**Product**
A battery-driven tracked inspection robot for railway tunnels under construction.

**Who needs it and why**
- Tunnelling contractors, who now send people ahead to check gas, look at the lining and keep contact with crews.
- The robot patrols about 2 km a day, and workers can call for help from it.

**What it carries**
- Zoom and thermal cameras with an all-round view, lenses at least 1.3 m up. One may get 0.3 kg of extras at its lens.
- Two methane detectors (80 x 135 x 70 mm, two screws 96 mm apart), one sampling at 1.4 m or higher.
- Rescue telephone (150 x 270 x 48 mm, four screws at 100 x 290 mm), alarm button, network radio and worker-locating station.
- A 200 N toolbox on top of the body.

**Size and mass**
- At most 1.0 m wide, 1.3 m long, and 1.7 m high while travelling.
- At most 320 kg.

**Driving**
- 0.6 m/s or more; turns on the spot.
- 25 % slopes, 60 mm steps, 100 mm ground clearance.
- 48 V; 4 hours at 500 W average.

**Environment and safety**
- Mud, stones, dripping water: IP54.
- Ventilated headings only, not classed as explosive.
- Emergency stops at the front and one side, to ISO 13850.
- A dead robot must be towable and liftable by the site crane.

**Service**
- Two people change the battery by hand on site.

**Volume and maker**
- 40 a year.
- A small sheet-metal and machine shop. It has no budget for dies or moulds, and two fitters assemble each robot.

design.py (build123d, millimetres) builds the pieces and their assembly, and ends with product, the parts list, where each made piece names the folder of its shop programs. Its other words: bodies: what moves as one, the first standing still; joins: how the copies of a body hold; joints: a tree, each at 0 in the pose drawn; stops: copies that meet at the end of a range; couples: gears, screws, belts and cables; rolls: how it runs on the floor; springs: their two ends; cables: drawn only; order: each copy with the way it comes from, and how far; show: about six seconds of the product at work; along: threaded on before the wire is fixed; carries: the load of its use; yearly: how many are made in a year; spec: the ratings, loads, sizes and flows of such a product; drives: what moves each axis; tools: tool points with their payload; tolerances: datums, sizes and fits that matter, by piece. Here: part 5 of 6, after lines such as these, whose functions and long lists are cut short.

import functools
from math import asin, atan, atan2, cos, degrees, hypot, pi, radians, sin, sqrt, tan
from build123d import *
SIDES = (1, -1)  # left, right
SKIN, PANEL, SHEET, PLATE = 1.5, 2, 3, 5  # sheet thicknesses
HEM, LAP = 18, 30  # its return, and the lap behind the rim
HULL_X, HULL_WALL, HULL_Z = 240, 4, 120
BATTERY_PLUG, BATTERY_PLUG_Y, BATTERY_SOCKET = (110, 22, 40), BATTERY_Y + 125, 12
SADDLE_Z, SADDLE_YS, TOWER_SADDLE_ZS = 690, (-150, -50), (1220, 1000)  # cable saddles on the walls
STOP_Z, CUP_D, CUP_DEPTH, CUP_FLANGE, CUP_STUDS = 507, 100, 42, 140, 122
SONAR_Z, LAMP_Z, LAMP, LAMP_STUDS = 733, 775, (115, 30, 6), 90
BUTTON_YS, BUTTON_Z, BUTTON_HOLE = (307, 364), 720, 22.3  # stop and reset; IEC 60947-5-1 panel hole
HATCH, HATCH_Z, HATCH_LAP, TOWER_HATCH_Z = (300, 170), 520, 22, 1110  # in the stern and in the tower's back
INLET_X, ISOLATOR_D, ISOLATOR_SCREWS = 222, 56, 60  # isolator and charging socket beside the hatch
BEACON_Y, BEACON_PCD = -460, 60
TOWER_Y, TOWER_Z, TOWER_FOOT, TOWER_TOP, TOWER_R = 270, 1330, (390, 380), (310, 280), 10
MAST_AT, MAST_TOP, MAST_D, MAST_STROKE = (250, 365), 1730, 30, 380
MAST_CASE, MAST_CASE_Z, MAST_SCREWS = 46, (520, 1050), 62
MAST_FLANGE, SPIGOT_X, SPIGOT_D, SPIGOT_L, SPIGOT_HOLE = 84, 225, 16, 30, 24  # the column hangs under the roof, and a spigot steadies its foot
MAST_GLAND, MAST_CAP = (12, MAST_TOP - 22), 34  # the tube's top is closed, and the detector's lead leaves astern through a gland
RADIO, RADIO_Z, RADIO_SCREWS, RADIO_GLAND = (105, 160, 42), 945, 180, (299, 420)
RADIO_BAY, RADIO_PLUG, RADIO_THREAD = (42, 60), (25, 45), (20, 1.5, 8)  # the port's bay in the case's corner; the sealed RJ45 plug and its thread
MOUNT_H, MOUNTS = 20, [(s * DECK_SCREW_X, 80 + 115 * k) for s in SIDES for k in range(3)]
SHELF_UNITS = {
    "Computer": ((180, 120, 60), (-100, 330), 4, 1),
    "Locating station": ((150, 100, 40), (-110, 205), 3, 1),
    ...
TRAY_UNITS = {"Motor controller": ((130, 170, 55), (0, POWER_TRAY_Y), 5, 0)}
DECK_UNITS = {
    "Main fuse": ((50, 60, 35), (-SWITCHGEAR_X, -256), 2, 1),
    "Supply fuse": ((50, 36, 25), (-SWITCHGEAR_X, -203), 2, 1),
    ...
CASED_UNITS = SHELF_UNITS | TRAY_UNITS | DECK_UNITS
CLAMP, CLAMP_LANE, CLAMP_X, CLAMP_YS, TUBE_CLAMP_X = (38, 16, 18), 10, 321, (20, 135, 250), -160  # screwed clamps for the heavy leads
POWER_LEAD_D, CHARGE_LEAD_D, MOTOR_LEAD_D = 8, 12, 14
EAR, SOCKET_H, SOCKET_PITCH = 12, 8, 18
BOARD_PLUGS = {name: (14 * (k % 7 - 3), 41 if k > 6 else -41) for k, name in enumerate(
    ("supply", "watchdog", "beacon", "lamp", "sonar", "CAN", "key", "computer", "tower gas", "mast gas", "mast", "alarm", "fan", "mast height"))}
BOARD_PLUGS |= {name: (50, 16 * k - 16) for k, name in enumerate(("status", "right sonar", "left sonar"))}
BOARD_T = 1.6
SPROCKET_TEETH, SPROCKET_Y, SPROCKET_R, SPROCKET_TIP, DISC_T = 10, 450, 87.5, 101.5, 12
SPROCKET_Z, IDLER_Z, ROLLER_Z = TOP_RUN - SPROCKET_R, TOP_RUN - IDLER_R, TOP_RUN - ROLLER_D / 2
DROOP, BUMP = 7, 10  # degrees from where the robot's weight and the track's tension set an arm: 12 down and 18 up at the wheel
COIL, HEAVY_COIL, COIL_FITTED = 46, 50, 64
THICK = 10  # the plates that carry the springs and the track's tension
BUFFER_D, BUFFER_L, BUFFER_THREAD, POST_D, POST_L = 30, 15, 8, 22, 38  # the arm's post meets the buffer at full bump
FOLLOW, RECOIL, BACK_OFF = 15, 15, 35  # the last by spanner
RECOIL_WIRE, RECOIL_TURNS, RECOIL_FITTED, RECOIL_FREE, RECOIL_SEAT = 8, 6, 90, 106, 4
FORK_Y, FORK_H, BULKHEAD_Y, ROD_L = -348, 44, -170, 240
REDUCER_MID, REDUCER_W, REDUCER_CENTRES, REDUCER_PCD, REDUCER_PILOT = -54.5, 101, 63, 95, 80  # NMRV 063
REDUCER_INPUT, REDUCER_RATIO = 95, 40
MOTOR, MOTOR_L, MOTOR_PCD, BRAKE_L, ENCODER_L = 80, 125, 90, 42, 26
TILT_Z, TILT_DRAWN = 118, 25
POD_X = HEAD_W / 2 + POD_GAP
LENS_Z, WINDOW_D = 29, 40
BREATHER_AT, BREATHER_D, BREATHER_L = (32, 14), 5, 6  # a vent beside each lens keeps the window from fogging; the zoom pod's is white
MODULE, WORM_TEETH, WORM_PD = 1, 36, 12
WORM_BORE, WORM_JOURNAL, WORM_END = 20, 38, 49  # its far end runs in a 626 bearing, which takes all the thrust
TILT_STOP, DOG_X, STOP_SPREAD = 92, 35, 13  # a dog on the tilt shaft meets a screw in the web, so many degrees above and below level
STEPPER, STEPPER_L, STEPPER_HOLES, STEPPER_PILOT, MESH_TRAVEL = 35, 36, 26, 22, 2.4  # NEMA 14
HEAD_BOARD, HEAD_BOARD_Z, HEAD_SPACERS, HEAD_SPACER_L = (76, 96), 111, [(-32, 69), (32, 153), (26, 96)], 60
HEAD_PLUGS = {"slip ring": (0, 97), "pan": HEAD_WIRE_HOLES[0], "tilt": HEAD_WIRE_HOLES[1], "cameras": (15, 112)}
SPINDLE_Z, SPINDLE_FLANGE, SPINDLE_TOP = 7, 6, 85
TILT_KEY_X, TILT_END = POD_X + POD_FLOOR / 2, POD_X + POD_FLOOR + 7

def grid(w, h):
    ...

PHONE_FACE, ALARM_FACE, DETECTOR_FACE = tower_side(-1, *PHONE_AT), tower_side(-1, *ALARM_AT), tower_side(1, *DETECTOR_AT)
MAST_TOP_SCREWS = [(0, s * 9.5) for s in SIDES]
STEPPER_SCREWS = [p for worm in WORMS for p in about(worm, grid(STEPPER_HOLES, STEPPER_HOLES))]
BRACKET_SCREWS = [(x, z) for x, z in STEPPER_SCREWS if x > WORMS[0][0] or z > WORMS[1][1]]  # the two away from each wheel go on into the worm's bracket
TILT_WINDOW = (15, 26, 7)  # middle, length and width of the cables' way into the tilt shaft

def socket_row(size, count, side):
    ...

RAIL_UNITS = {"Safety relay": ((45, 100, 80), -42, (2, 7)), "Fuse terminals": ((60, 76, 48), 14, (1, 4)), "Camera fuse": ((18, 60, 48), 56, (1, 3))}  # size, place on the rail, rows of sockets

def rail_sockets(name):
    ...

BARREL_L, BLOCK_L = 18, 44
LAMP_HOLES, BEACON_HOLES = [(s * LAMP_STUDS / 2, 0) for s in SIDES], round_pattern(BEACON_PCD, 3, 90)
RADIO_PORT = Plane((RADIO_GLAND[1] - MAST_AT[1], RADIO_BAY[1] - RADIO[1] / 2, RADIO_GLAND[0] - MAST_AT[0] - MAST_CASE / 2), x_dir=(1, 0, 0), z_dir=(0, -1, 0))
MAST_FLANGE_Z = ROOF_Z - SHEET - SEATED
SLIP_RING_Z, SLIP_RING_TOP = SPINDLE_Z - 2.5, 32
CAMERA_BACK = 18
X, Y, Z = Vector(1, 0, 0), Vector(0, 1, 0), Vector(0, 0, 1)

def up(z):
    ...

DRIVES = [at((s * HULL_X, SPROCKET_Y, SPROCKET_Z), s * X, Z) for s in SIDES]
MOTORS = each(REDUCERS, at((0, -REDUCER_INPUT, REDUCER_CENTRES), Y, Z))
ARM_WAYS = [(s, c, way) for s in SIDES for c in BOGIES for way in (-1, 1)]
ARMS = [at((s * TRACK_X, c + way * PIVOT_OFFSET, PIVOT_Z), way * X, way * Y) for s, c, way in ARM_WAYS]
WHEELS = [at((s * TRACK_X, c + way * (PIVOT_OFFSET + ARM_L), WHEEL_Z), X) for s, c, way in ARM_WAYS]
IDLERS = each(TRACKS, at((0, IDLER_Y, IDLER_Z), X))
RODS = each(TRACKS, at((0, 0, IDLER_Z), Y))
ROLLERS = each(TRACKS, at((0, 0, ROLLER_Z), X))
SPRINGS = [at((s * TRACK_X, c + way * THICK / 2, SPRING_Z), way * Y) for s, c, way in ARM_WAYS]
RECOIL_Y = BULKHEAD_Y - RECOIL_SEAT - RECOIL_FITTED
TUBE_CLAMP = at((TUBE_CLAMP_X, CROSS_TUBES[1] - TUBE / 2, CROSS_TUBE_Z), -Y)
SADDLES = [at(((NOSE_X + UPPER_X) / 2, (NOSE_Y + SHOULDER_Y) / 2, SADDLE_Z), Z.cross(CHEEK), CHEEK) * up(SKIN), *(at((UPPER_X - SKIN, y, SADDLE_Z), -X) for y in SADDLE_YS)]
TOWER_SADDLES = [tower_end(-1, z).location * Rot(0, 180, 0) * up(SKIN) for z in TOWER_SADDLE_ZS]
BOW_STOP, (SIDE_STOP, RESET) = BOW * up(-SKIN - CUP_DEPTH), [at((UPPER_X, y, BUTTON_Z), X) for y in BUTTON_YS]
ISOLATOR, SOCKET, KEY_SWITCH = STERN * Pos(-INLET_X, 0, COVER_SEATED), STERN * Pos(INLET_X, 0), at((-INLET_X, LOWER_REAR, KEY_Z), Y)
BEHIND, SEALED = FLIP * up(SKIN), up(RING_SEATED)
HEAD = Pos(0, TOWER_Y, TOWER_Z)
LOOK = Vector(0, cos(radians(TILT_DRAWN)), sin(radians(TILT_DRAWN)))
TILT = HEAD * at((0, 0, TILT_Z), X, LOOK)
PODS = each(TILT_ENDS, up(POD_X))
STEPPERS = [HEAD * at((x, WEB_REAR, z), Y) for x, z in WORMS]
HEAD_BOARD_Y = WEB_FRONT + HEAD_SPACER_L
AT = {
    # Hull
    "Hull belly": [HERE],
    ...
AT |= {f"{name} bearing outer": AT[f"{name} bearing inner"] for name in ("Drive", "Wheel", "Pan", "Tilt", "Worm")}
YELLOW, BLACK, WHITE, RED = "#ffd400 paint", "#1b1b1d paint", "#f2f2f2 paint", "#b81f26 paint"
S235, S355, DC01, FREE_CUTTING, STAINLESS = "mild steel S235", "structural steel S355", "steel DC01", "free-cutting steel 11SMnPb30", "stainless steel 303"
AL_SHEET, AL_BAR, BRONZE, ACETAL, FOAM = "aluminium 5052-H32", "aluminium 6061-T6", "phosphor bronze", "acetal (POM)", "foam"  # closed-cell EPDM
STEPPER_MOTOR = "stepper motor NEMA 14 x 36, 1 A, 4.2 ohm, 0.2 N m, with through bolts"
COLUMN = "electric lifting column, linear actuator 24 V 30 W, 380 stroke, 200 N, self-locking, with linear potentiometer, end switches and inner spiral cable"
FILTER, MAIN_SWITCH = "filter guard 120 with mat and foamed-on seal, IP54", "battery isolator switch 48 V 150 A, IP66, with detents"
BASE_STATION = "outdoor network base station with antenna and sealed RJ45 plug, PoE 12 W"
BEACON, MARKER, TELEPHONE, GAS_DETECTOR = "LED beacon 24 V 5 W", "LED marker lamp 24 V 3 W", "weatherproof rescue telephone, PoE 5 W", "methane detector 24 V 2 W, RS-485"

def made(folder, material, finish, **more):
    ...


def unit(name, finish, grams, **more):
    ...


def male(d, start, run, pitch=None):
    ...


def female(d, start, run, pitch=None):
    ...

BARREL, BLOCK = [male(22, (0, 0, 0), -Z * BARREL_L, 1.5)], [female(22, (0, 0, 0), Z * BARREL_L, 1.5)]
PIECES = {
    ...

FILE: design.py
    "Contact block": unit("contact block, two poles, 24 V 3 A", "grey plastic", 35, threads=BLOCK),
    "Isolator": unit(MAIN_SWITCH, "black plastic", 260),
    "Isolator knob": unit(MAIN_SWITCH, "#e0393e plastic", 30),
    "Isolator gasket": unit(MAIN_SWITCH, "black rubber", 1, material=FOAM),
    "Isolator screw": {"bought": "ISO7380 M5x10"},
    "Charging socket": unit("charging socket 80 V 30 A IP67 with pilot contacts and cap", "black plastic", 70, threads=BARREL),
    "Ultrasonic sensor": unit("wide-angle ultrasonic sensor 24 V 0.7 W IP67, 0.2 to 3 m, lobe 120 x 60 degrees, 0 to 10 V", "grey plastic", 30, threads=BARREL),
    "Panel nut": unit("panel ring nut M22 x 1.5", "brass", 12, threads=[female(22, (0, 0, 0), Z * 5, 1.5)]),
    "Lamp": unit(MARKER, "#f7dcd6 plastic", 45, threads=[male(4, (x, y, 0), -Z * 10) for x, y in LAMP_HOLES]),
    "Lamp gasket": unit(MARKER, "black rubber", 1, material=FOAM),
    "Lamp nut": {"bought": "ISO4032 M4"},
    "Stern nut": {"bought": "CLINCH M5"},
    "Wall saddle": unit("self-adhesive cable saddle 32 x 8", "black plastic", 3),
    "Hatch gasket": made("hatch_gasket", FOAM, "black rubber"),
    "Hatch washer": {"bought": "ISO7089 M6"},
    "Hatch": made("hatch", AL_SHEET, YELLOW),
    "Hatch screw": {"bought": "ISO7380 M5x10"},
    "Rubber mount": unit("rubber mount 20 x 20, M6 stud and insert", "black rubber", 18, threads=[male(6, (0, 0, 0), -Z * 12), female(6, (0, 0, MOUNT_H), -Z * 9)]),
    "Equipment plate": made("equipment_plate", AL_SHEET, "aluminium"),
    "Edge trim": unit("rubber edge trim for 3 mm sheet", "black rubber", 8, material="rubber EPDM"),
    "Plate nut": {"bought": "CLINCH M4"},
    "Board standoff": {"bought": "STANDOFF M3x12"},
    "Computer": unit("fanless industrial computer 24 V 45 W", "dark grey paint", 1600),
    "Locating station": unit("UWB worker-locating base station 12 V 5 W", "light grey paint", 550),
    "Converter 24 V": unit("DC-DC converter 48 V to 24 V 240 W", "aluminium", 650),
    "Converter 12 V": unit("DC-DC converter 48 V to 12 V 120 W", "aluminium", 600),
    "Ethernet switch": unit("Ethernet switch with PoE, 8 ports, 12 V 40 W", "#27497a paint", 450),
    "Inertial unit": unit("inertial measuring unit, USB 5 V 0.5 W", "#c8642a paint", 50),
    "Unit screw": {"bought": "ISO4762 M4x10"},
    "Rail": unit("top-hat rail EN 60715 35 x 7.5", "zinc steel", 48),
    "Safety relay": unit("two-channel safety relay 24 V 2 W with monitored reset and feedback loop, eight contacts of 6 A, with rail clip", "#e3c21a plastic", 300),
    "Fuse terminals": unit("fused terminal blocks 48 V 10 A with rail clip", "grey plastic", 160),
    "Camera fuse": unit("fused terminal block with two 2 A fuses and rail clip", "grey plastic", 40),
    "Control board": made("control_board", "FR4", "green"),
    "Board screw": {"bought": "ISO4762 M3x8"},
    "Mount screw": {"bought": "ISO4762 M6x10"},
    "Rack foot": made("rack_foot", S235, BLACK),
    "Rack post": made("rack_post", S235, BLACK),
    "Rack rail": made("rack_rail", S235, BLACK),
    "Rack beam": made("rack_beam", S235, BLACK),
    "Rack pad": made("rack_pad", S235, BLACK),
    "Rack tab": made("rack_tab", S235, BLACK),
    "Foot grommet": unit("grommet 16 for a 24 mm hole in a 5 mm wall", "black rubber", 5, material="rubber EPDM"),
    "Rack screw": {"bought": "ISO4762 M6x12"},
    "Roof gasket": made("roof_gasket", FOAM, "black rubber"),
    "Roof washer": {"bought": "ISO7089 M6"},
    "Roof": made("roof", AL_SHEET, YELLOW),
    "Roof nut": {"bought": "CLINCH M6"},
    "Roof screw": {"bought": "ISO7380 M5x10", "finish": YELLOW},
    "Lid": made("lid", AL_SHEET, YELLOW),
    "Lid screw": {"bought": "ISO7380 M5x10", "finish": YELLOW},
    "Toolbox strap": unit("cam-buckle strap 25 mm, 1.5 m long, with an eye plate at each end", "black plastic", 150),
    "Toolbox strap screw": {"bought": "ISO7380 M5x12", "finish": YELLOW},
    "Pad screw": {"bought": "ISO7380 M6x10", "finish": YELLOW},
    "Beacon gasket": unit(BEACON, "black rubber", 2, material=FOAM),
    "Beacon base": unit(BEACON, "white plastic", 220, threads=[female(4, (x, y, 0), Z * 10) for x, y in BEACON_HOLES]),
    "Beacon lens": unit(BEACON, "#d8323a plastic", 80),
    "Beacon screw": {"bought": "ISO4762 M4x10"},
    "Gland seal": unit("rubber sealing ring 16 x 19 x 1", "black rubber", 0.2, material="rubber EPDM"),
    "Gland": {"bought": "GLAND M16"},
    "Gland nut": {"bought": "ISO4035 M16x1.5"},
    "Tower gasket": made("tower_gasket", FOAM, "black rubber"),
    "Tower washer": {"bought": "ISO7089 M6"},
    "Tower front": made("tower_front", DC01, YELLOW),
    "Tower back": made("tower_back", DC01, YELLOW),
    "Tower top": made("tower_top", DC01, YELLOW),
    "Tower foot": made("tower_foot", DC01, YELLOW),
    "Tower screw": {"bought": "ISO4762 M6x12"},
    "Tower nut": {"bought": "CLINCH M5"},
    "Spare nut": {"bought": "CLINCH M4"},
    "Spare screw": {"bought": "ISO7380 M4x6"},
    "Tower hatch nut": {"bought": "CLINCH M5"},
    "Tower saddle": unit("self-adhesive cable saddle 32 x 8", "black plastic", 3),
    "Telephone gasket": unit(TELEPHONE, "black rubber", 8, material=FOAM),
    "Telephone": unit(TELEPHONE, "#ffd900 paint", 2200),
    "Handset": unit(TELEPHONE, "#3a3426 plastic", 250),
    "Telephone screw": {"bought": "ISO7380 M5x8"},
    "Alarm button": unit("alarm push button 22 mm, 24 V 1 A, IP67", "chrome", 35, threads=BARREL),
    "Locating antenna": unit("UWB puck antenna 3 to 7 GHz, IP67", "white plastic", 50, threads=BARREL),
    "Gas detector": unit(GAS_DETECTOR, WHITE, 650),
    "Sensor head": unit(GAS_DETECTOR, "stainless steel", 200),
    "Detector bridge": made("detector_bridge", DC01, YELLOW),
    "Detector nut": {"bought": "CLINCH M5"},
    "Detector screw": {"bought": "ISO7380 M5x10"},
    "Mast gasket": made("mast_gasket", FOAM, "black rubber"),
    "Mast washer": {"bought": "ISO7089 M6"},
    "Mast spigot": made("mast_spigot", FREE_CUTTING, "zinc steel"),
    "Spigot screw": {"bought": "ISO4762 M8x40"},
    "Mast column": unit(COLUMN, WHITE, 2300, threads=[*(female(5, (x, y, MAST_FLANGE_Z), -Z * 8) for x, y in grid(MAST_SCREWS, MAST_SCREWS)), *(female(5, (MAST_CASE / 2, 0, RADIO_Z + s * RADIO_SCREWS / 2), -X * 7.6) for s in SIDES), female(8, (SPIGOT_X - MAST_AT[0], 0, MAST_CASE_Z[0]), Z * 14)]),
    "Mast tube": unit(COLUMN, WHITE, 600, threads=[female(4, (x, y, MAST_TOP), -Z * 10) for x, y in MAST_TOP_SCREWS] + [female(12, (0, *MAST_GLAND), -Y * 9, 1.5)]),
    "Mast screw": {"bought": "ISO7380 M5x10"},
    "Mast gland seal": unit("rubber sealing ring 12 x 15 x 1", "black rubber", 0.1, material="rubber EPDM"),
    "Mast gland": {"bought": "GLAND M12"},
    "Mast bracket": made("mast_bracket", DC01, WHITE),
    "Bracket screw": {"bought": "ISO7380 M4x10"},
    "Saddle stud": {"bought": "STUD M4x12", "finish": WHITE},
    "Pipe saddle": unit("two-hole pipe saddle clip 30 mm, 20 x 2", "zinc steel", 38),
    "Saddle nut": {"bought": "ISO4032 M4"},
    "Base station": unit(BASE_STATION, "white plastic", 650, threads=[male(RADIO_THREAD[0], RADIO_PORT.origin, RADIO_PORT.z_dir * RADIO_THREAD[2], RADIO_THREAD[1])]),
    "Station plug": unit(BASE_STATION, "black plastic", 15, threads=[female(RADIO_THREAD[0], (0, 0, 0), Z * (RADIO_THREAD[2] + 1), RADIO_THREAD[1])]),
    "Station screw": {"bought": "ISO7380 M5x10"},
    "Pan base": made("pan_base", AL_BAR, WHITE),
    "Base O-ring": {"bought": "ORING 96x2.5"},
    "Base screw": {"bought": "ISO4762 M6x12"},
    "Pan spindle": made("pan_spindle", STAINLESS, "stainless steel", threads=[male(20, (0, 0, SPINDLE_TOP), -Z * 9, 1)]),
    "Spindle dowel": {"bought": "ISO2338 3x8"},
    "Slip ring": unit("capsule slip ring 12.5 mm, 18 ways of 2 A, Ethernet", "black plastic", 25),
    "Slip ring screw": {"bought": "ISO7380 M3x8"},
    "Pan seal": unit("V-ring seal VA 22", "black rubber", 2, material="rubber NBR"),
    "Pan neck": made("pan_neck", AL_BAR, WHITE),
    "Neck screw": {"bought": "ISO4762 M4x25"},
    "Pan bearing inner": {"bought": "BEARING 6804"},
    "Pan bearing outer": {"bought": "BEARING 6804"},
    "Pan spacer": made("pan_spacer", STAINLESS, "stainless steel"),
    "Pan nut": unit("lock nut KM4, M20 x 1", "steel", 19, threads=[female(20, (0, 0, 0), Z * 6, 1)]),
    "Head housing": made("head_housing", AL_BAR, WHITE),
    "Worm wheel": made("worm_wheel", BRONZE, "bronze"),
    "Wheel set screw": {"bought": "ISO4026 M4x4"},
    "Home magnet": {"bought": "MAGNET 4x2"},
    "Home sensor": unit("Hall proximity sensor M5, 5 V 10 mA", "brass", 4, threads=[male(5, (0, 0, 0), -Z * 9.5)]),
    "Grommet": unit("grommet 9 for a 12 mm hole in a 4 mm wall", "black rubber", 1, material="rubber EPDM"),
    "Stepper stator": unit(STEPPER_MOTOR, BLACK, 145),
    "Stepper rotor": unit(STEPPER_MOTOR, "steel", 40),
    "Worm": made("worm", "steel C45", "steel", threads=[male(6, (0, 0, WORM_END), -Z * 6.5)]),
    "Worm set screw": {"bought": "ISO4026 M3x4"},
    "Stepper screw": {"bought": "ISO4762 M3x45"},
    "Worm bracket": made("worm_bracket", AL_BAR, "aluminium"),
    "Worm bearing inner": {"bought": "BEARING 626"},
    "Worm bearing outer": {"bought": "BEARING 626"},
    "Bearing retainer": made("bearing_retainer", DC01, "zinc steel"),
    "Retainer screw": {"bought": "ISO7380 M3x8"},
    "Worm nut": {"bought": "ISO4035 M6"},
    "Tilt dog": {"bought": "ISO4762 M4x5"},
    "Tilt stop": {"bought": "ISO4762 M4x20"},
    "Board spacer": unit("hexagon spacer M3 x 60, male and female", "brass", 12, threads=[male(3, (0, 0, 0), -Z * 4), female(3, (0, 0, HEAD_SPACER_L), -Z * 8)]),
    "Head board": made("head_board", "FR4", "green"),
    "Head board screw": {"bought": "ISO4762 M3x8"},
    "Head gasket": made("head_gasket", FOAM, "light grey rubber"),
    "Head cover": made("head_cover", AL_BAR, WHITE),
    "Head cover screw": {"bought": "ISO7380 M3x8"},

    "Tilt shaft": made("tilt_shaft", STAINLESS, "stainless steel", threads=[male(15, (0, 0, s * TILT_END), -s * Z * 7.5, 1) for s in SIDES]),
    "Tilt bearing inner": {"bought": "BEARING 6802"},
    "Tilt bearing outer": {"bought": "BEARING 6802"},
    "Tilt spacer": made("tilt_spacer", STAINLESS, "stainless steel"),
    "Tilt seal": unit("V-ring seal VA 22", "black rubber", 2, material="rubber NBR"),
    "Tilt key": unit("parallel key DIN 6885 A 3 x 3 x 7", "steel", 0.5),
    "Camera pod": made("camera_pod", AL_BAR, WHITE),
    "Tilt nut": unit("lock nut KM2, M15 x 1", "steel", 10, threads=[female(15, (0, 0, 0), Z * 5, 1)]),
    "Window": unit("coated camera window 40 x 3", "#15171c glass", 10, material="glass"),
    "Thermal window": unit("germanium window 40 x 3, carbon-coated", "#15171c glass", 20, material="glass"),
    **{f"{colour} breather": unit(f"screw-in membrane vent M5, IP67, {colour.lower()}", f"{colour.lower()} plastic", 0.5, threads=[male(BREATHER_D, (0, 0, 0), -Z * BREATHER_L)]) for colour in ("White", "Black")},
    "Zoom camera": unit("zoom network camera module 12 V 4 W", "black plastic", 140),
    "Thermal camera": unit("thermal network camera core 12 V 2 W", "black plastic", 110),
    "Camera screw": {"bought": "ISO4762 M3x6"},
    "Pod gasket": made("pod_gasket", FOAM, "light grey rubber"),
    "Pod cover": made("pod_cover", AL_BAR, WHITE),
    "Pod screw": {"bought": "ISO7380 M3x8"},
}


def every(*names):
    return [f"{name}-{k + 1}" for name in names for k in range(len(AT[name]))]


def share(k, count, *names):
    """The copies of these pieces that belong to the k-th of so many like units."""
    return [copy for name in names for n in [len(AT[name]) // count] for copy in every(name)[k * n:(k + 1) * n]]


def place(copy):
    name, _, number = copy.rpartition("-")
    return AT[name][int(number) - 1]


def axis_of(frame):
    return Plane(frame).z_dir


def numbers(vector):
    return [round(v, 4) + 0 for v in vector]


HANDS = ("left", "right")
AXLES = len(WHEELS + IDLERS)
ARM_PIECES = ("Arm cheek", "Arm web", "Arm tube", "Spring spigot", "Pivot bush", "Pivot seal")
MOTOR_PARTS = ("Motor stator", "Motor rotor", "Motor brake", "Motor encoder")


def road_wheel(k):
    return f"{'Red' if k % 4 in (1, 2) else 'Black'} wheel-{k // 2 + 1}"


def arm_spring(k):
    return f"{'Arm' if k % 4 in (1, 2) else 'End'} spring-{k // 2 + 1}"


BODIES = {"chassis": []}
for k, hand in enumerate(HANDS):
    BODIES[f"{hand} sprocket"] = share(k, 2, "Reducer output", "Drive shaft", "Drive bearing inner", "Drive spacer", "Reducer key", "Hub key", "Sprocket hub", "Sprocket", "Sprocket screw", "End washer", "End screw")
    BODIES[f"{hand} rotor"] = share(k, 2, "Motor rotor", "Reducer worm")
    BODIES[f"{hand} tensioner"] = (share(k, 2, "Fork cheek", "Fork web", "Tension rod", "Rod lock nut", "Tension nut", "Slide bush", "Idler nut", "Idler axle") + share(2 * k, 4, "Recoil seat")
                                   + share(len(WHEELS) + k, AXLES, "Wheel bearing inner", "Axle spacer", "Axle washer"))
    BODIES[f"{hand} idler"] = share(k, 2, "Idler hub", "Idler disc", "Idler screw") + share(len(WHEELS) + k, AXLES, "Wheel bearing outer")
    BODIES[f"{hand} roller"] = share(k, 2, "Top roller")
for k in range(len(WHEELS)):
    BODIES[f"arm {k + 1}"] = share(k, len(WHEELS), *ARM_PIECES, "Axle nut", "Wheel axle") + share(k, AXLES, "Wheel bearing inner", "Axle spacer", "Axle washer")
    BODIES[f"wheel {k + 1}"] = [road_wheel(k)] + share(k, AXLES, "Wheel bearing outer")
BODIES["mast"] = (every("Mast tube", "Mast bracket", "Bracket screw", "Saddle stud", "Pipe saddle", "Saddle nut", "Mast gland seal", "Mast gland")
                  + share(1, 2, "Gas detector", "Sensor head", "Detector nut", "Detector screw"))
BODIES["isolator"] = every("Isolator knob")
BODIES["head"] = every("Pan neck", "Neck screw", "Pan bearing outer", "Head housing", "Home sensor", "Grommet", "Stepper stator", "Stepper screw", "Board spacer", "Head board", "Head board screw",
                       "Head gasket", "Head cover", "Head cover screw", "Tilt bearing outer", "Worm bracket", "Worm bearing outer", "Bearing retainer", "Retainer screw", "Tilt stop")
BODIES["cameras"] = share(1, 2, "Worm wheel", "Wheel set screw", "Home magnet") + every("Tilt shaft", "Tilt dog", "Tilt bearing inner", "Tilt spacer", "Tilt seal", "Tilt key", "Camera pod", "Tilt nut", "Window",
                                                                                       "Thermal window", "White breather", "Black breather", "Zoom camera", "Thermal camera", "Camera screw", "Pod gasket",
                                                                                       "Pod cover", "Pod screw")
for k, name in enumerate(("pan worm", "tilt worm")):
    BODIES[name] = share(k, 2, "Stepper rotor", "Worm", "Worm set screw", "Worm bearing inner", "Worm nut")


def joined(how, firsts, seconds):
    return [[a, b, how] for a in firsts for b in seconds]


def paired(how, firsts, seconds):
    return [[a, b, how] for a, b in zip(firsts, seconds)]


# Welds are MAG fillets on plate and tube, TIG seams ground flush on the 1.5 mm shells, and stitches between the aprons and the deck's rim.
# Screws, and nuts that have no insert or lock nut, carry a locking and sealing coat (DIN 267-28), which also closes the threads that go through the skin.
JOINS = [
    *joined("weld", every("Hull side"), every("Hull belly", "Cross tube", "Hull rim")),
    *joined("weld", every("Hull belly"), every("Tray boss", "Drain boss", "Hull rim")),
    *(join for k in range(2) for join in joined("weld", share(k, 2, "Hull side"), share(k, 2, "Frame pilot"))),
    *joined("weld", every("Hull rim"), every("Hoist socket")),
    *joined("weld", every("Deck"), every("Apron", "Stern apron")),
    *joined("weld", every("Lower bow wall", "Lower rear wall"), every("Foot ring", "Ledge")),
    *joined("weld", every("Upper nose wall", "Upper rear wall"), every("Ledge", "Roof ring")),
    *paired("weld", every("Lower bow wall", "Upper nose wall", "Tower front"), every("Lower rear wall", "Upper rear wall", "Tower back")),
    *joined("weld", every("Left hood"), share(0, 2, "Hood end", "Hood bar")),
    *joined("weld", every("Right hood"), share(1, 2, "Hood end", "Hood bar")),
    *joined("weld", every("Tower front", "Tower back"), every("Tower top", "Tower foot")),
    *paired("weld", ["Tower front-1", "Rack rail-1"], every("Detector bridge", "Rack tab")),
    *paired("weld", every("Rack post"), every("Rack foot")),
    *paired("weld", every("Rack post"), 2 * every("Rack beam")),
    *paired("weld", every("Rack pad"), 2 * every("Rack beam")),
    *(join for k in range(2) for join in joined("weld", share(k, 2, "Rack rail"), share(k, 2, "Rack post"))),
    *(join for k in range(2) for join in joined("weld", share(k, 2, "Frame plate"), share(k, 2, "Frame web", "Spring web", "Bulkhead"))),
    *(join for k in range(2) for join in joined("weld", share(2 * k, 4, "Frame plate"), share(k, 2, "Frame boss"))),
    *(join for k in range(2) for join in joined("weld", share(k, 2, "Fork cheek"), share(k, 2, "Fork web"))),
    *(join for k in range(len(ARMS)) for join in joined("weld", share(k, len(ARMS), "Arm cheek"), share(k, len(ARMS), "Arm web", "Arm tube"))),
    *paired("weld", every("Arm web"), every("Spring spigot")),
    *(join for k in range(len(ARMS)) for join in joined("press", share(k, len(ARMS), "Pivot bush"), share(k, len(ARMS), "Arm tube"))),
    *(join for k, axle in enumerate(every("Wheel axle", "Idler axle")) for join in joined("press", share(k, AXLES, "Wheel bearing inner"), [axle])),
    *(join for k, hub in enumerate([*map(road_wheel, range(len(WHEELS))), *every("Idler hub")]) for join in joined("press", share(k, AXLES, "Wheel bearing outer"), [hub])),
    *paired("press", every("Shaft seal"), every("Bearing housing")),
    *(join for k in range(2) for join in joined("press", share(k, 2, "Drive bearing inner"), share(k, 2, "Drive shaft"))),
    *(join for inner, outer in [("Pan spindle", "Pan base"), ("Spindle dowel", "Pan spindle"), ("Pan bearing outer", "Pan neck"), ("Tilt bearing outer", "Head housing")]
      for join in joined("press", every(inner), every(outer))),
    *(join for nuts, sheet in [("Tray nut", "Power tray"), ("Deck nut", "Deck"), ("Foot ring nut", "Foot ring"), ("Roof ring nut", "Roof ring"), ("Vent nut", "Lower bow wall"),
                               ("Cup stud", "Lower bow wall"), ("Stern nut", "Lower rear wall"), ("Plate nut", "Equipment plate"), ("Board standoff", "Equipment plate"),
                               ("Deck stud", "Deck"), ("Clamp stud", "Deck"), ("Hood nut", "Lower bow wall"), ("Spare nut", "Tower front"), ("Saddle stud", "Mast bracket"),
                               ("Roof nut", "Tower foot"), ("Tower nut", "Tower front"), ("Tower hatch nut", "Tower back")] for join in joined("press", every(nuts), every(sheet))),
    *(join for k, sheet in enumerate(every("Skirt")) for join in joined("press", share(k, 2, "Skirt nut"), [sheet])),
    *(join for k, sheet in enumerate(every("Detector bridge", "Mast bracket")) for join in joined("press", share(k, 2, "Detector nut"), [sheet])),
    *joined("clamp", every(*RAIL_UNITS), every("Rail")),
    *joined("clamp", every("Pipe saddle"), every("Mast tube")),
    # The windows and the button's cup are bedded in sealant; pads and saddles are self-adhesive
    *paired("glue", every("Window", "Thermal window", "Button cup", "Home magnet", "Strap pad"), every("Camera pod", "Lower bow wall", "Worm wheel", "Battery strap")),
    *joined("glue", every("Wall saddle"), every("Upper nose wall")),
    *joined("glue", every("Tower saddle"), every("Tower front")),
    # The large gaskets are self-adhesive: they stay on their seats, with the stop washers snug in their holes, when a cover comes off
    *(join for name, seat in [("Deck", "Hull rim"), ("Tier", "Deck"), ("Roof", "Roof ring"), ("Tower", "Roof"), ("Mast", "Mast column")]
      for join in joined("glue", every(f"{name} gasket"), every(seat))),
    *(join for k, seat in enumerate(every("Lower rear wall", "Tower back")) for join in joined("glue", share(k, 2, "Hatch gasket"), [seat])),
]


def hinge(name, parent, frame, axis=None, **more):
    return {"name": name, "type": "hinge", "on": parent, "moves": name, "at": numbers(frame.position), "axis": numbers(axis or axis_of(frame)), **more}


JOINTS, COUPLES, STOPS, DRIVEN, COILS = [], [], [], [], []
for k, hand in enumerate(HANDS):
    sprocket, track = f"Sprocket-{k + 1}", f"Track-{k + 1}"
    JOINTS += [
        hinge(f"{hand} sprocket", "chassis", DRIVES[k], X),
        hinge(f"{hand} rotor", "chassis", MOTORS[k]),
        {"name": f"{hand} tensioner", "type": "slide", "on": "chassis", "moves": f"{hand} tensioner", "at": numbers(IDLERS[k].position), "axis": [0, 1, 0], "range": [-FOLLOW, RECOIL]},
        hinge(f"{hand} idler", f"{hand} tensioner", IDLERS[k]),
        hinge(f"{hand} roller", "chassis", ROLLERS[k]),
    ]
    COUPLES += [
        {"follows": f"{hand} rotor", "drive": f"{hand} sprocket", "ratio": REDUCER_RATIO, "between": share(k, 2, "Reducer worm", "Reducer output"), "unit": True},
        {"follows": f"{hand} idler", "drive": f"{hand} sprocket", "between": [f"Idler disc-{k + 1}", sprocket], "belt": track},
        {"follows": f"{hand} roller", "drive": f"{hand} sprocket", "between": [f"Top roller-{k + 1}", sprocket], "belt": track},
        *({"follows": f"wheel {w + 1}", "drive": f"{hand} sprocket", "between": [road_wheel(w), sprocket], "belt": track} for w in range(4 * k, 4 * k + 4)),
    ]
    STOPS += [{"joint": f"{hand} tensioner", "at": -FOLLOW, "between": [f"Tension nut-{2 * k + 2}", f"Bulkhead-{k + 1}"]}, {"joint": f"{hand} tensioner", "at": RECOIL, "between": share(k, 2, "Recoil seat")}]
    COILS.append({"copy": f"Recoil spring-{k + 1}", "from": [f"{hand} tensioner", numbers((RODS[k] * up(RECOIL_Y)).position)], "to": ["chassis", numbers((RODS[k] * up(RECOIL_Y + RECOIL_FITTED)).position)]})
    # 3.2 N m through 40:1 at 72 %; the controller's current limit sets the peak
    DRIVEN.append({"joint": f"{hand} sprocket", "by": share(k, 2, "Motor stator", "Motor rotor"), "rated": 90, "peak": 150, "speed": 450, "brake": True})
for k, (s, c, way) in enumerate(ARM_WAYS):
    arm = f"arm {k + 1}"
    JOINTS += [hinge(arm, "chassis", ARMS[k], range=[-DROOP, BUMP]), hinge(f"wheel {k + 1}", arm, WHEELS[k])]
    STOPS += [{"joint": arm, "at": -DROOP, "between": [f"Arm cheek-{2 * k + 2}", f"Rebound pad-{k + 1}"]},
              {"joint": arm, "at": BUMP, "between": [f"Spring spigot-{k + 1}", f"{'Tapped' if way > 0 else 'Stud'} buffer-{k // 2 + 1}"]}]
    COILS.append({"copy": arm_spring(k), "from": ["chassis", numbers(SPRINGS[k].position)], "to": [arm, numbers((SPRINGS[k] * up(COIL_FITTED)).position)]})
JOINTS += [
    {"name": "mast", "type": "slide", "on": "chassis", "moves": "mast", "at": [*MAST_AT, MAST_CASE_Z[1]], "axis": [0, 0, 1], "range": [-MAST_STROKE, 0]},
    hinge("isolator", "chassis", ISOLATOR, range=[0, 90], holds_by=every("Isolator knob", "Isolator")),
    hinge("pan", "chassis", HEAD, moves="head"),
    hinge("tilt", "head", TILT, moves="cameras", range=[-TILT_STOP - TILT_DRAWN, TILT_STOP - TILT_DRAWN]),
    *(hinge(name, "head", frame) for name, frame in zip(("pan worm", "tilt worm"), STEPPERS)),
]
STOPS += [{"joint": "tilt", "at": s * TILT_STOP - TILT_DRAWN, "between": ["Tilt dog-1", stop]} for s, stop in zip(SIDES, every("Tilt stop"))]
COUPLES += [{"follows": f"{name} worm", "drive": name, "ratio": WORM_TEETH, "between": share(k, 2, "Worm", "Worm wheel")} for k, name in enumerate(("pan", "tilt"))]
DRIVEN += [
    {"joint": "mast", "by": every("Mast column", "Mast tube"), "rated": 200, "peak": 300, "speed": 30, "brake": True},
    # At 0.94 A, 0.12 N m at speed and 0.17 at a crawl, through 36:1 at 31 %; the worms lock themselves. Tilt homes downward, 2 degrees before its stop
    {"joint": "pan", "by": share(0, 2, "Stepper stator", "Stepper rotor"), "rated": 1.2, "peak": 1.7, "speed": 60},
    {"joint": "tilt", "by": share(1, 2, "Stepper stator", "Stepper rotor"), "rated": 1.2, "peak": 1.7, "speed": 40},
]

# ---------------------------------------------------------------- Order of assembly


def put(copies, way=None, travel=60):
    return {"put": list(copies)} | ({"from": numbers(way), "travel": travel} if way else {})


def led(copies, *moves):
    return {"put": list(copies), "path": [numbers(move) for move in moves]}


def home(copies, travel=40, back=False):
    """Screws, nuts and rings go in along their own axes; those that lie alike, in one step."""
    ways = {}
    for copy in copies:
        ways.setdefault(tuple(numbers(axis_of(place(copy)) * (-1 if back else 1))), []).append(copy)
    return [put(some, Vector(way), travel) for way, some in ways.items()]


def from_inside(copies, travel):
    """Lowered into the open hull or tiers, then pushed home along their axes."""
    return [led(step["put"], Vector(step["from"]) * travel, Z * 450) for step in home(copies)]


def in_turn(*names, travel=40):
    return [step for name in names for step in home(every(name), travel)]


def bearing(name, number, travel, back=False):
    rings = [f"{name} bearing {ring}-{number}" for ring in ("inner", "outer")]
    return put(rings, axis_of(place(rings[0])) * (-1 if back else 1), travel)


def group(name, *steps):
    return {"group": name, "steps": list(steps)}


def on_its_axle(k):
    return [bearing("Wheel", 2 * k + 1, 30), put([every("Wheel axle", "Idler axle")[k]], -X, 150), bearing("Wheel", 2 * k + 2, 70), *home(share(k, AXLES, "Axle spacer"), 50)]


def drive_steps(k):
    out, n, mine = SIDES[k] * X, k + 1, functools.partial(share, k, 2)
    return [
        group(f"gear motor {n}", put(mine("Reducer case", "Reducer output", "Reducer worm")), put(mine(*MOTOR_PARTS), -Y), *home(mine("Motor screw"))),
        led([f"@gear motor {n}"], out * -45, Y * -30, Z * 300), *home(mine("Reducer screw")),
        group(f"shaft {n}", put(mine("Drive shaft")), bearing("Drive", 2 * k + 1, 170, back=True), put(mine("Drive spacer"), -out, 160), bearing("Drive", 2 * k + 2, 140, back=True)),
        group(f"cartridge {n}", put(mine("Bearing housing")), put(mine("Shaft seal"), out), put(mine("Housing O-ring"), -out), put([f"@shaft {n}"], -out, 120), put(mine("Reducer key", "Hub key"), Z, 20)),
        put([f"@cartridge {n}"], out, 130),
        *home(mine("Housing washer"), 70), *home(mine("Housing screw"), 70),
        put(mine("Sprocket hub"), out), put(mine("Sprocket"), out), *home(mine("Sprocket screw")), *home(mine("End washer")), *home(mine("End screw")),
    ]


def arm_steps(k):
    s, c, way = ARM_WAYS[k]
    out, n, mine = axis_of(ARMS[k]), k + 1, functools.partial(share, k, len(ARMS))
    first, second = mine("Arm cheek")
    pin = share(k // 4, 2, "Frame pin")[k % 4]
    return [
        led([arm_spring(k)], Y * way * (BUFFER_L + 2), Z * -160),
        group(f"swing arm {n}", put(mine("Arm web")), *home(mine("Spring spigot")), put([first], out), put(mine("Arm tube"), -out), put([second], -out), *home(mine("Pivot bush")), *home(mine("Pivot seal"))),
        led([f"@swing arm {n}"], Y * way * (POST_L + 2), Z * -180),
        put([pin], s * X, 150),
    ]


def frame_steps(k):
    out, n, mine = SIDES[k] * X, k + 1, functools.partial(share, k, 2)
    arms, idler = range(4 * k, 4 * k + 4), len(WHEELS) + k
    (inner, outer), (front_seat, rear_seat), (spring_nut, stop_nut), (fork_lock, spring_lock, stop_lock) = mine("Frame plate"), mine("Recoil seat"), mine("Tension nut"), mine("Rod lock nut")
    return [
        group(f"track frame {n}",
              put([inner]), put(mine("Frame boss"), -out), put(mine("Frame web", "Spring web", "Bulkhead"), out), put([outer], out),
              led(mine("Stud buffer"), Y * -(THICK + BUFFER_THREAD + 2), Z * -160), led(mine("Tapped buffer"), Y * (BUFFER_THREAD + 2), Z * -160),
              *(step for a in arms for step in arm_steps(a)),
              put(mine("Top roller"), Z, 100), put(mine("Frame pin")[4:], out, 150), put(mine("Pin clip"), Z, 20),
              *home(mine("Pin keeper")), *home(mine("Keeper screw", "Grease nipple")), put(mine("Rebound pad"), -Z), *home(mine("Rebound screw")),
              *(step for a in arms for step in [group(f"road wheel {a + 1}", put([road_wheel(a)]), *on_its_axle(a)), put([f"@road wheel {a + 1}"], -Z, 100),
                                                *home(share(a, AXLES, "Axle washer")), *home(share(a, len(WHEELS), "Axle nut"))]),
              group(f"fork {n}", put(mine("Fork web")), put(mine("Fork cheek")[:1], X), put(mine("Fork cheek")[1:], -X), put(mine("Tension rod"), Y),
                    *(put([copy], Y, ROD_L) for copy in (fork_lock, spring_lock, spring_nut, front_seat, *mine("Recoil spring"), rear_seat))),
              put([f"@fork {n}"], -Y, 400), led([stop_nut], Y * 40, Z * 120), led([stop_lock], Y * 25, Z * 120),
              group(f"idler {n}", put(mine("Idler hub")), put(mine("Idler disc"), X, 70), *home(mine("Idler screw")), *on_its_axle(idler)),
              put([f"@idler {n}"], -Y, 160), *home(mine("Slide bush")), *home(share(idler, AXLES, "Axle washer")), *home(mine("Idler nut"))),
        led([f"@track frame {n}"], out * (PLATE + 1), Y * -50, out * 250),
        *from_inside(mine("Frame washer"), 150), *from_inside(mine("Frame bolt"), 150),
        put(mine("Track")) | {"in_place": "wound"},  # endless: laid round the wheels with the idler backed off, then tensioned
    ]


def worm_steps(k):
    mine = functools.partial(share, k, 2)
    outer = [copy for copy, p in zip(every("Stepper screw"), STEPPER_SCREWS) if p in BRACKET_SCREWS]
    return [
        group(f"stepper {k + 1}", put(mine("Stepper stator", "Stepper rotor")), put(mine("Worm"), Y), *home(mine("Worm set screw"), 10)),
        led([f"@stepper {k + 1}"], (X, Z)[k] * (MESH_TRAVEL - 0.1), Y * -80),
        *home([copy for copy in mine("Stepper screw") if copy not in outer], 90),
        group(f"worm bracket {k + 1}", put(mine("Worm bracket")), bearing("Worm", k + 1, 20), *home(mine("Bearing retainer")), *home(mine("Retainer screw"))),
        put([f"@worm bracket {k + 1}"], Y, 100), *home([copy for copy in mine("Stepper screw") if copy in outer], 90), *home(mine("Worm nut"), 50),
    ]


HEAD_STEPS = [
    put(every("Head housing")),
    group("neck", put(every("Pan neck")), bearing("Pan", 1, 40), put(every("Pan spacer"), Z), bearing("Pan", 2, 40)),
    put(["@neck"], -Z), *in_turn("Neck screw"),
    *in_turn("Home sensor", "Grommet"),
    *(group(f"marked wheel {n}", put([f"Worm wheel-{n}"]), *home([f"Home magnet-{n}"])) for n in (1, 2)),
    led(["@marked wheel 1"], Z * 8, Y * 90),
    group("pedestal", put(every("Pan base")), put(every("Pan spindle"), -Z, 100), put(every("Spindle dowel"), -Z), put(every("Slip ring"), -Z), *in_turn("Slip ring screw"),
          put(every("Base O-ring"), -Z), put(every("Pan seal"), Z, 80)),
    put(["@pedestal"], -Z, 100), led(every("Pan nut"), Z * 12, Y * 90), *home(["Wheel set screw-1"]),
    put(["@marked wheel 2"], Y, 90), put(every("Tilt shaft"), X, 140), bearing("Tilt", 1, 40), bearing("Tilt", 2, 40), *home(["Wheel set screw-2"], 60),
    *in_turn("Tilt dog", "Tilt stop", travel=70),
    *worm_steps(0), *worm_steps(1),
    *home(every("Tilt spacer"), back=True), *home(every("Tilt seal"), back=True), put(every("Tilt key"), LOOK, 20),
    *(step for n, window in enumerate(every("Window", "Thermal window"), 1) for step in [group(f"pod {n}", put([f"Camera pod-{n}"]), *home([window])), put([f"@pod {n}"], axis_of(PODS[n - 1]))]),
    *in_turn("Tilt nut", "White breather", "Black breather", "Zoom camera", "Thermal camera", "Camera screw", "Pod gasket", "Pod cover", "Pod screw", "Board spacer", travel=80),
    put(every("Head board"), Y), *in_turn("Head board screw", "Head gasket", "Head cover", "Head cover screw"),
]

ORDER = [
    put(every("Hull belly")), put(every("Tray boss"), Z), put(["Hull side-1"], X), put(every("Cross tube"), -X), put(["Hull side-2"], -X), put(every("Hull rim"), Z), put(every("Hoist socket"), -Z),
    put(every("Drain boss"), -Z), *in_turn("Frame pilot", "Drain plug"),
    *drive_steps(0), *drive_steps(1), *frame_steps(0), *frame_steps(1),
    group("power tray", put(every("Power tray")), *in_turn("Tray nut"), put(every(*TRAY_UNITS), Z), *in_turn("Power unit screw")),
    put(["@power tray"], Z, 300),
    put(every("Battery tray"), Z, 300), *(step for name in ("Power clamp", "Clamp screw", "Stud nut") for step in from_inside(every(name)[:1], 60)),
    put(every("Battery", "Battery plug"), Z, 300), *in_turn("Strap pad", "Battery strap", "Tray screw", travel=300),
    group("foot ring", put(every("Foot ring")), *in_turn("Foot ring nut")),
    group("roof ring", put(every("Roof ring")), *in_turn("Roof ring nut")),
    group("stern wall", put(every("Lower rear wall")), *in_turn("Stern nut")),
    group("tiers", put(every("Lower bow wall")), *in_turn("Vent nut", "Hood nut"), *home(every("Cup stud"), back=True), put(["@stern wall"], Y), put(["@foot ring"], -Z), put(every("Ledge"), Z),
          put(every("Upper nose wall"), Z), put(every("Upper rear wall"), Y), put(["@roof ring"], Z)),
    group("body", put(every("Deck")), *in_turn("Deck nut"), put(every("Apron", "Stern apron", "Deck stud", "Clamp stud"), -Z),
          put(every(*DECK_UNITS, "Charge clamp") + every("Power clamp")[1:], Z), *home(every("Stud nut")[1:]), *in_turn("Tier gasket", "Tier washer"), put(["@tiers"], Z), *in_turn("Tier screw")),
    *in_turn("Deck gasket", "Deck washer"), put(["@body"], Z, 260), *in_turn("Deck screw", "Rubber mount", "Hoist plug"),
    put(every("Button cup"), Y), *home(every("Panel seal")[:-2], 60), *in_turn("Cup nut", "Bow stop button", "Side stop button", "Reset button", "Key switch", "Charging socket", "Ultrasonic sensor"),
    put(every("Lamp", "Lamp gasket"), -Y), put(every("Isolator", "Isolator knob", "Isolator gasket"), Y), *in_turn("Isolator screw"),
    *(step for copies in (every("Contact block", "Lamp nut", "Wall saddle") + every("Panel nut")[:-2], every("Fan"), every("Fan screw")) for step in from_inside(copies, 90)),
    group("equipment", put(every("Equipment plate")), *in_turn("Plate nut", "Edge trim"), put(every("Board standoff"), -Z), put(every("Rail", "Control board", *SHELF_UNITS), Z), put(every(*RAIL_UNITS), X, 160),
          *in_turn("Unit screw", "Board screw")),
    led(["@equipment"], Z * 100, Y * 45, Z * 350), *in_turn("Mount screw", travel=450),
    group("inner frame", put(["Rack post-1"]), put(["Rack rail-1"], Y), put(["Rack post-2"], Y), put(every("Rack beam"), -X), put(["Rack post-3", "Rack post-4"], -X), put(["Rack rail-2"], -X),
          put(every("Rack foot"), -Z), put(every("Rack pad"), Z), put(every("Rack tab"), -X), *in_turn("Foot grommet")),
    put(["@inner frame"], Z, 460), *in_turn("Rack screw"),
    group("camera head", *HEAD_STEPS),
    group("tower back", put(every("Tower back")), *in_turn("Tower hatch nut")),
    group("bridge", put(every("Detector bridge")), *home(share(0, 2, "Detector nut"))),
    group("tower foot", put(every("Tower foot")), *in_turn("Roof nut")),
    group("tower", put(every("Tower front")), *in_turn("Tower nut", "Spare nut"), put(["@tower back"], Y), put(every("Tower top"), Z), put(["@tower foot"], -Z), put(["@bridge"], DETECTOR_FACE.z_dir),
          put(every("Tower saddle"), Y, 400), *home(every("Panel seal")[-2:]), *in_turn("Alarm button", "Locating antenna", "Spare screw"), *home(every("Panel nut")[-2:], 25),
          put(every("Telephone", "Handset", "Telephone gasket"), PHONE_FACE.z_dir), *in_turn("Telephone screw"),
          put(share(0, 2, "Gas detector", "Sensor head"), DETECTOR_FACE.z_dir), *home(share(0, 2, "Detector screw")), put(["@camera head"], Z), *in_turn("Base screw")),
    group("column", put(every("Mast column", "Mast tube")), *in_turn("Mast gasket", "Mast washer", travel=930), *in_turn("Mast spigot", "Spigot screw")),
    group("roof", put(every("Roof")), *in_turn("Gland seal", "Gland", "Gland nut"), put(["@column"], -Z, 930), *in_turn("Mast screw", "Base station", "Station screw"),
          *in_turn("Station plug", travel=20), *in_turn("Tower gasket", "Tower washer"), put(["@tower"], Z, 950), *in_turn("Tower screw")),
    *in_turn("Roof gasket", "Roof washer"), put(["@roof"], Z, 350), *in_turn("Roof screw", "Pad screw"),
    group("mast head", put(every("Mast bracket")), *home(share(1, 2, "Detector nut")), put(every("Saddle stud"), X),
          put(share(1, 2, "Gas detector", "Sensor head"), X), *home(share(1, 2, "Detector screw"))),
    put(["@mast head"], Z, 210), *in_turn("Pipe saddle", "Saddle nut", "Bracket screw", "Mast gland seal", "Mast gland"),
    group("lid", put(every("Lid")), put(every("Beacon base", "Beacon lens", "Beacon gasket"), Z), *in_turn("Beacon screw")),
    put(["@lid"], Z), *in_turn("Lid screw", "Toolbox strap", "Toolbox strap screw", "Hatch gasket", "Hatch washer", "Hatch", "Hatch screw"),
    *(step for k, hand in enumerate(HANDS) for step in [group(f"{hand} skirt", put(share(k, 2, "Skirt")), *home(share(k, 2, "Skirt nut"))), led([f"@{hand} skirt"], Z * -(LAP + 5), X * SIDES[k] * 60)]),
    *in_turn("Skirt screw"), *home(every("Air filter", "Filter mat")), *in_turn("Filter screw", "Vent cowl", "Cowl screw"),
    *(step for k, hood in enumerate(every("Left hood", "Right hood")) for step in [
        group(f"hood {k + 1}", put([hood]), put(share(k, 2, "Hood end", "Hood bar"), -X * SIDES[k], 80)), put([f"@hood {k + 1}"], X * SIDES[k], 80)]),
    *in_turn("Hood screw", travel=80),
]

# ---------------------------------------------------------------- Cables

POWER, MINUS, MOTOR_LEAD, SIGNAL, NETWORK, SAFETY = "red rubber", "black rubber", "orange rubber", "grey rubber", "blue rubber", "yellow rubber"


def way_of(body, d, corners):
    """Points and directions along straight runs, their corners rounded to a little over three diameters."""
    points = [Vector(p) for p in corners]
    ways = [(b - a).normalized() for a, b in zip(points, points[1:])]
    through = [(points[0], ways[0])]
    for corner, before, after in zip(points[1:], ways, ways[1:]):
        reach = 3.2 * d * tan(radians(before.get_angle(after)) / 2)
        through += [(corner - before * reach, before), (corner + after * reach, after)]
    return [[body, numbers(p), numbers(w)] for p, w in [*through, (points[-1], ways[-1])]]


def cable(d, finish, *corners, body="chassis"):
    return {"d": d, "finish": finish, "through": way_of(body, d, corners)}


def within(frame, *points):
    return [(frame * Pos(*p)).position for p in points]


def socket(name, k):
    if name in RAIL_UNITS:
        size, (x, y) = RAIL_UNITS[name][0], rail_sockets(name)[k]
    else:
        size, _, count, side = CASED_UNITS[name]
        x, y = socket_row(size, count, side)[k]
    return within(AT[name][0], (x, y, size[2] + SOCKET_H))[0]


def plug(name):
    return within(AT["Control board"][0], (*BOARD_PLUGS[name], BOARD_T))[0]


def rise(p, z):
    return [p, (p.X, p.Y, z)]


def drop(p, z):
    return rise(p, z)[::-1]


def loom(finish, a, b, z, lane=None):
    """Up from one socket, along the lane between the rows of units, and down into the other."""
    return cable(4, finish, *rise(a, z), *([(lane, a.Y, z), (lane, b.Y, z)] if lane is not None else []), *drop(b, z))


def behind(frame, x=0, y=0, depth=SKIN + BLOCK_L):
    return within(frame, (x, y, -depth))[0]


def held(saddles, lane):
    """Through these saddles, in one of their six lanes."""
    return [p for saddle in saddles for p in within(saddle, (-20, 5 * lane - 12.5, 6), (20, 5 * lane - 12.5, 6))]


def clamped(clamps, lane):
    """Through these clamps, in the lane on that side of their screws."""
    return [p for clamp in clamps for p in within(clamp, *[(lane * CLAMP_LANE, y, CLAMP[2] / 2) for y in (-45, 45)])]


def from_the_bow(d, finish, lane, end, *corners):
    """Along the left wall, clear of the battery's way out."""
    run = held(SADDLES, lane)
    return cable(d, finish, *corners, *run, (215, 15, run[-1].Z), *drop(end, run[-1].Z))


def down_the_tower(d, finish, lane, z, end, *corners):
    run = held(TOWER_SADDLES, 5 - lane)
    return cable(d, finish, *corners, *run, (run[-1].X, 150, 880), (run[-1].X, 150, z), *drop(end, z))


def camera_lead(s):
    """It lies round the tilt shaft in a loose turn, which winds and unwinds over the whole range."""
    x = TILT_WINDOW[0] + 4 * s
    start = within(HEAD, (x, HEAD_BOARD_Y, HEAD_PLUGS["cameras"][1]))[0]
    turn = [("head", (0, -16), (-1, 0)), ("head", (-16, 0), (0, 1)), ("cameras", (0, 16), (1, 0)), ("cameras", (10, 16), (1, 0)), ("cameras", (18, 8), (0, -1))]
    slack = [[body, numbers(within(TILT, (*p, x))[0]), numbers(within(TILT, way)[0] - TILT.position)] for body, p, way in turn]
    inside = way_of("cameras", 2.5, within(TILT, (10, 0, x), (0, 0, x), (0, 0, s * (POD_X + LENS_Z)), (CAMERA_BACK, 0, s * (POD_X + LENS_Z))))
    return {"d": 2.5, "finish": NETWORK, "through": [["head", numbers(start), [0, -1, 0]], *slack, *inside]}


PACK_PLUS, PACK_MINUS, PACK_AUX, PACK_CHARGE = within(AT["Battery plug"][0], *[(26 * k - 39, 0, BATTERY_PLUG[2]) for k in range(4)])
DECK_CLAMPS = AT["Power clamp"][1:]
MOTOR_Z, MOTOR_X, MOTOR_Y = SPROCKET_Z + REDUCER_CENTRES, HULL_X + REDUCER_MID, SPROCKET_Y - REDUCER_INPUT
CONTROLLER, TERMINALS, SWITCH, RAIL_24, RAIL_12 = [functools.partial(socket, name) for name in ("Motor controller", "Fuse terminals", "Ethernet switch", "Converter 24 V", "Converter 12 V")]
RELAY = {name: socket("Safety relay", k) for k, name in enumerate((
    "head", "supply", "reset", "spare", "watchdog", "torque off", "status", "key", "charge", "side stop", "contactor", "brakes", "feedback", "bow stop"))}
SLIP_RING_FOOT = TOWER_Z + SLIP_RING_Z
STATION_FOOT = within(AT["Station plug"][0], (0, 0, RADIO_PLUG[1]))[0]
COIL_TERMINAL, OUTLET_STUD, MIRROR_CONTACT, INLET_STUD = [socket("Contactor", k) for k in range(4)]
SONAR_TAILS = [behind(sonar, depth=BARREL_L) for sonar in AT["Ultrasonic sensor"]]
PRE_FUSE, PRE_RELAY = [functools.partial(socket, f"Pre-charge {name}") for name in ("fuse", "relay")]

# 48 V, 100 A, 16 mm2: battery with BMS > its plug > main fuse > isolator > contactor > two-channel controller. The controller feeds each servo (25 A, 50 A peak)
#   and its brake by one orange lead, 4 x 4 + 2 x 1 mm2, and reads its encoder by a grey one. The contactor's inlet stud also feeds the supply fuse (15 A),
#   the fuse terminals and both converters.
# Pre-charge: a short 6 mm2 tap from each of the contactor's studs > pre-charge fuse (1 A time-lag in each pole) > 2 x 0.75 mm2 > pre-charge relay. That fills the
#   controller's capacitors through 22 ohm (2.7 A at most), and pulls the contactor's coil in at 90 %, or gives up after 1 s.
# Charging, 20 A, 2 x 4 mm2 and two pilots: socket (30 A) > charge relay > charge fuse (25 A) > battery. Only the charger's pilots close that relay, so the open socket is dead.
# 24 V, 10 A: computer, safety relay, control board. The board switches beacon, lamp, fan and the mast's motor (H-bridge, 1.5 A, through the column's end switches),
#   reads the column's potentiometer, the three ultrasonic sensors, the key switch, the alarm button, the safety relay and, by RS-485, both gas detectors; the mast's
#   detector is wired through the column's spiral cable. It commands the controller by CAN.
# Obstacles: the nose's sonar sees down to 160 over the floor at 1 m, and the stern's two cover the way astern and both corners. The robot reverses and pivots at
#   0.15 m/s at most, after the camera has looked round, and the controller trips if a track stalls.
# 12 V, 10 A: Ethernet switch (a port for each camera, PoE to telephone and base station), locating station (coaxial lead to its antenna), and through two 2 A fuses
#   and the slip ring the head board: one feeds its logic, both home sensors and both cameras, the other, by way of the safety relay, the bridges of both steppers (0.94 A).
#   The computer's RS-485 pair joins that lead at the fuses' terminal. The inertial unit takes 5 V from the computer.
# Stop: both mushroom buttons (two channels), the key switch's second pole, the charge relay's mirror contact and the board's watchdog timer each open the safety relay.
#   Its contacts drop the contactor with its pre-charge and, as a second path, both torque-off inputs of the controller; also the 24 V of both brakes, the mast's
#   supply, and that of pan and tilt. One more contact tells the control board, and the head board reads its bridges' supply: both drop their commands, and the head homes anew.
# Reset (ISO 13850): releasing a button or pulling the charger's plug starts nothing. The relay re-arms only when the blue button is pressed and let go, and only
#   if the contactor's mirror contact, in series with that button, shows that it has opened; the robot then stands until it has a new order.
CABLES = [
    cable(POWER_LEAD_D, POWER, *rise(PACK_PLUS, 465), *drop(socket("Main fuse", 0), 465)),
    *(cable(POWER_LEAD_D, POWER, *rise(start, 505), (run[0].X, run[0].Y - 50, 505), *run, (end.X, 360, 450), (end.X, 410, HATCH_Z), end)
      for start, lane in [(socket("Main fuse", 1), -1), (INLET_STUD, 1)] for run, end in [(clamped(DECK_CLAMPS, lane), behind(ISOLATOR, 16 * lane))]),
    *(cable(POWER_LEAD_D, finish, *rise(start, high), (x, y, high), (x, y, low), *drop(CONTROLLER(k), low))
      for finish, start, high, lane, low, k in [(POWER, OUTLET_STUD, 495, -1, 260, 5), (MINUS, PACK_MINUS, 450, 1, 285, 0)] for x, y, _ in clamped([TUBE_CLAMP], lane)[:1]),
    cable(CHARGE_LEAD_D, MINUS, *rise(socket("Charge relay", 2), 490), (CLAMP_X + CLAMP_LANE, 10, 490), *clamped(AT["Charge clamp"], 1),
          (INLET_X, 385, 450), (INLET_X, 440, HATCH_Z), behind(SOCKET * SEALED, depth=BARREL_L)),
    cable(CHARGE_LEAD_D, MINUS, *rise(socket("Charge relay", 0), 480), *drop(socket("Charge fuse", 1), 480)),
    cable(CHARGE_LEAD_D, MINUS, *rise(socket("Charge fuse", 0), 465), *drop(PACK_CHARGE, 465)),
    *(cable(MOTOR_LEAD_D, MOTOR_LEAD, *rise(CONTROLLER(k + 2), MOTOR_Z + 48), *[(s * x, MOTOR_Y - MOTOR_L + 20, MOTOR_Z + 48) for x in (70, MOTOR_X - 11)]) for k, s in ((0, 1), (5, -1))),
    *(cable(6, SIGNAL, *rise(CONTROLLER(k + 1), MOTOR_Z), *[(s * x, MOTOR_Y - MOTOR_L - BRAKE_L - 13, MOTOR_Z) for x in (110, MOTOR_X - 33)]) for k, s in ((0, 1), (5, -1))),

    cable(4, SIGNAL, *rise(CONTROLLER(3), 240), (34, 130, 260), (34, 130, 470), (plug("CAN").X, 130, 470), *drop(plug("CAN"), 470)),
    cable(4, SAFETY, *rise(CONTROLLER(8), 240), (14, 110, 260), (14, 110, 515), *drop(RELAY["brakes"], 515)),
    cable(4, SAFETY, *rise(CONTROLLER(9), 228), (14, 125, 248), (14, 125, 524), *drop(RELAY["torque off"], 524)),
    *(cable(5, POWER, *rise(stud, z), *drop(fuse, z)) for stud, fuse, z in [(INLET_STUD, socket("Supply fuse", 1), 480), (INLET_STUD, PRE_FUSE(0), 475), (OUTLET_STUD, PRE_FUSE(1), 485)]),
    loom(POWER, PRE_FUSE(2), PRE_RELAY(0), 440),
    loom(SAFETY, COIL_TERMINAL, PRE_RELAY(1), 525, -215),
    *(cable(d, finish, *rise(start, z), (0.8 * start.X, -15, z), *drop(end, z)) for d, finish, start, end, z in [
        (4, SAFETY, MIRROR_CONTACT, RELAY["feedback"], 540), (5, POWER, socket("Supply fuse", 0), TERMINALS(3), 578), (4, SAFETY, socket("Charge relay", 1), RELAY["charge"], 522)]),
    loom(SAFETY, PRE_RELAY(2), RELAY["contactor"], 515),
    cable(5, MINUS, *rise(PACK_AUX, 546), *drop(TERMINALS(2), 546)),
    loom(POWER, TERMINALS(1), RAIL_24(0), 554, -15),
    loom(POWER, TERMINALS(0), RAIL_12(0), 538),
    loom(POWER, RAIL_24(1), RELAY["supply"], 530, -8),
    loom(POWER, RAIL_24(2), plug("supply"), 480, -6),
    loom(POWER, RAIL_24(3), socket("Computer", 0), 500),
    loom(POWER, RAIL_12(1), SWITCH(0), 490, 46),
    loom(POWER, RAIL_12(2), socket("Locating station", 0), 474, -19),
    loom(SIGNAL, plug("computer"), socket("Computer", 1), 497, 40),
    loom(SIGNAL, socket("Inertial unit", 0), socket("Computer", 2), 504),
    loom(NETWORK, socket("Computer", 3), SWITCH(4), 490),
    loom(NETWORK, socket("Locating station", 1), SWITCH(1), 482, -12),
    loom(SAFETY, plug("watchdog"), RELAY["watchdog"], 562),
    loom(SAFETY, plug("status"), RELAY["status"], 516),
    from_the_bow(5, SAFETY, 3, RELAY["bow stop"], behind(BOW_STOP), (0, -440, STOP_Z), (120, -440, SADDLE_Z - 8)),
    cable(5, SAFETY, behind(SIDE_STOP), (280, BUTTON_YS[0], BUTTON_Z), (280, 120, BUTTON_Z), *drop(RELAY["side stop"], BUTTON_Z)),
    cable(4, SAFETY, behind(RESET, 0, 10), (284, BUTTON_YS[1], BUTTON_Z + 10), (284, 140, BUTTON_Z + 10), *drop(RELAY["reset"], BUTTON_Z + 10)),
    *(cable(d, finish, start, (start.X, 100, start.Z), *drop(end, start.Z)) for d, finish, start, end in [
        (3, SIGNAL, behind(KEY_SWITCH, 0, 4), plug("key")), (4, SAFETY, behind(KEY_SWITCH, 0, -4), RELAY["key"])]),
    from_the_bow(4, SIGNAL, 2, plug("beacon"), AT["Beacon base"][0].position, (0, BEACON_Y, 580), (60, -420, 580), (150, -440, SADDLE_Z)),  # its loop lets the lid be laid aside
    from_the_bow(4, SIGNAL, 0, plug("lamp"), AT["Lamp"][0].position, (0, -485, LAMP_Z), (130, -470, SADDLE_Z + 8)),
    from_the_bow(4, SIGNAL, 1, plug("sonar"), SONAR_TAILS[0], (0, -478, SONAR_Z), (130, -462, SADDLE_Z + 3)),
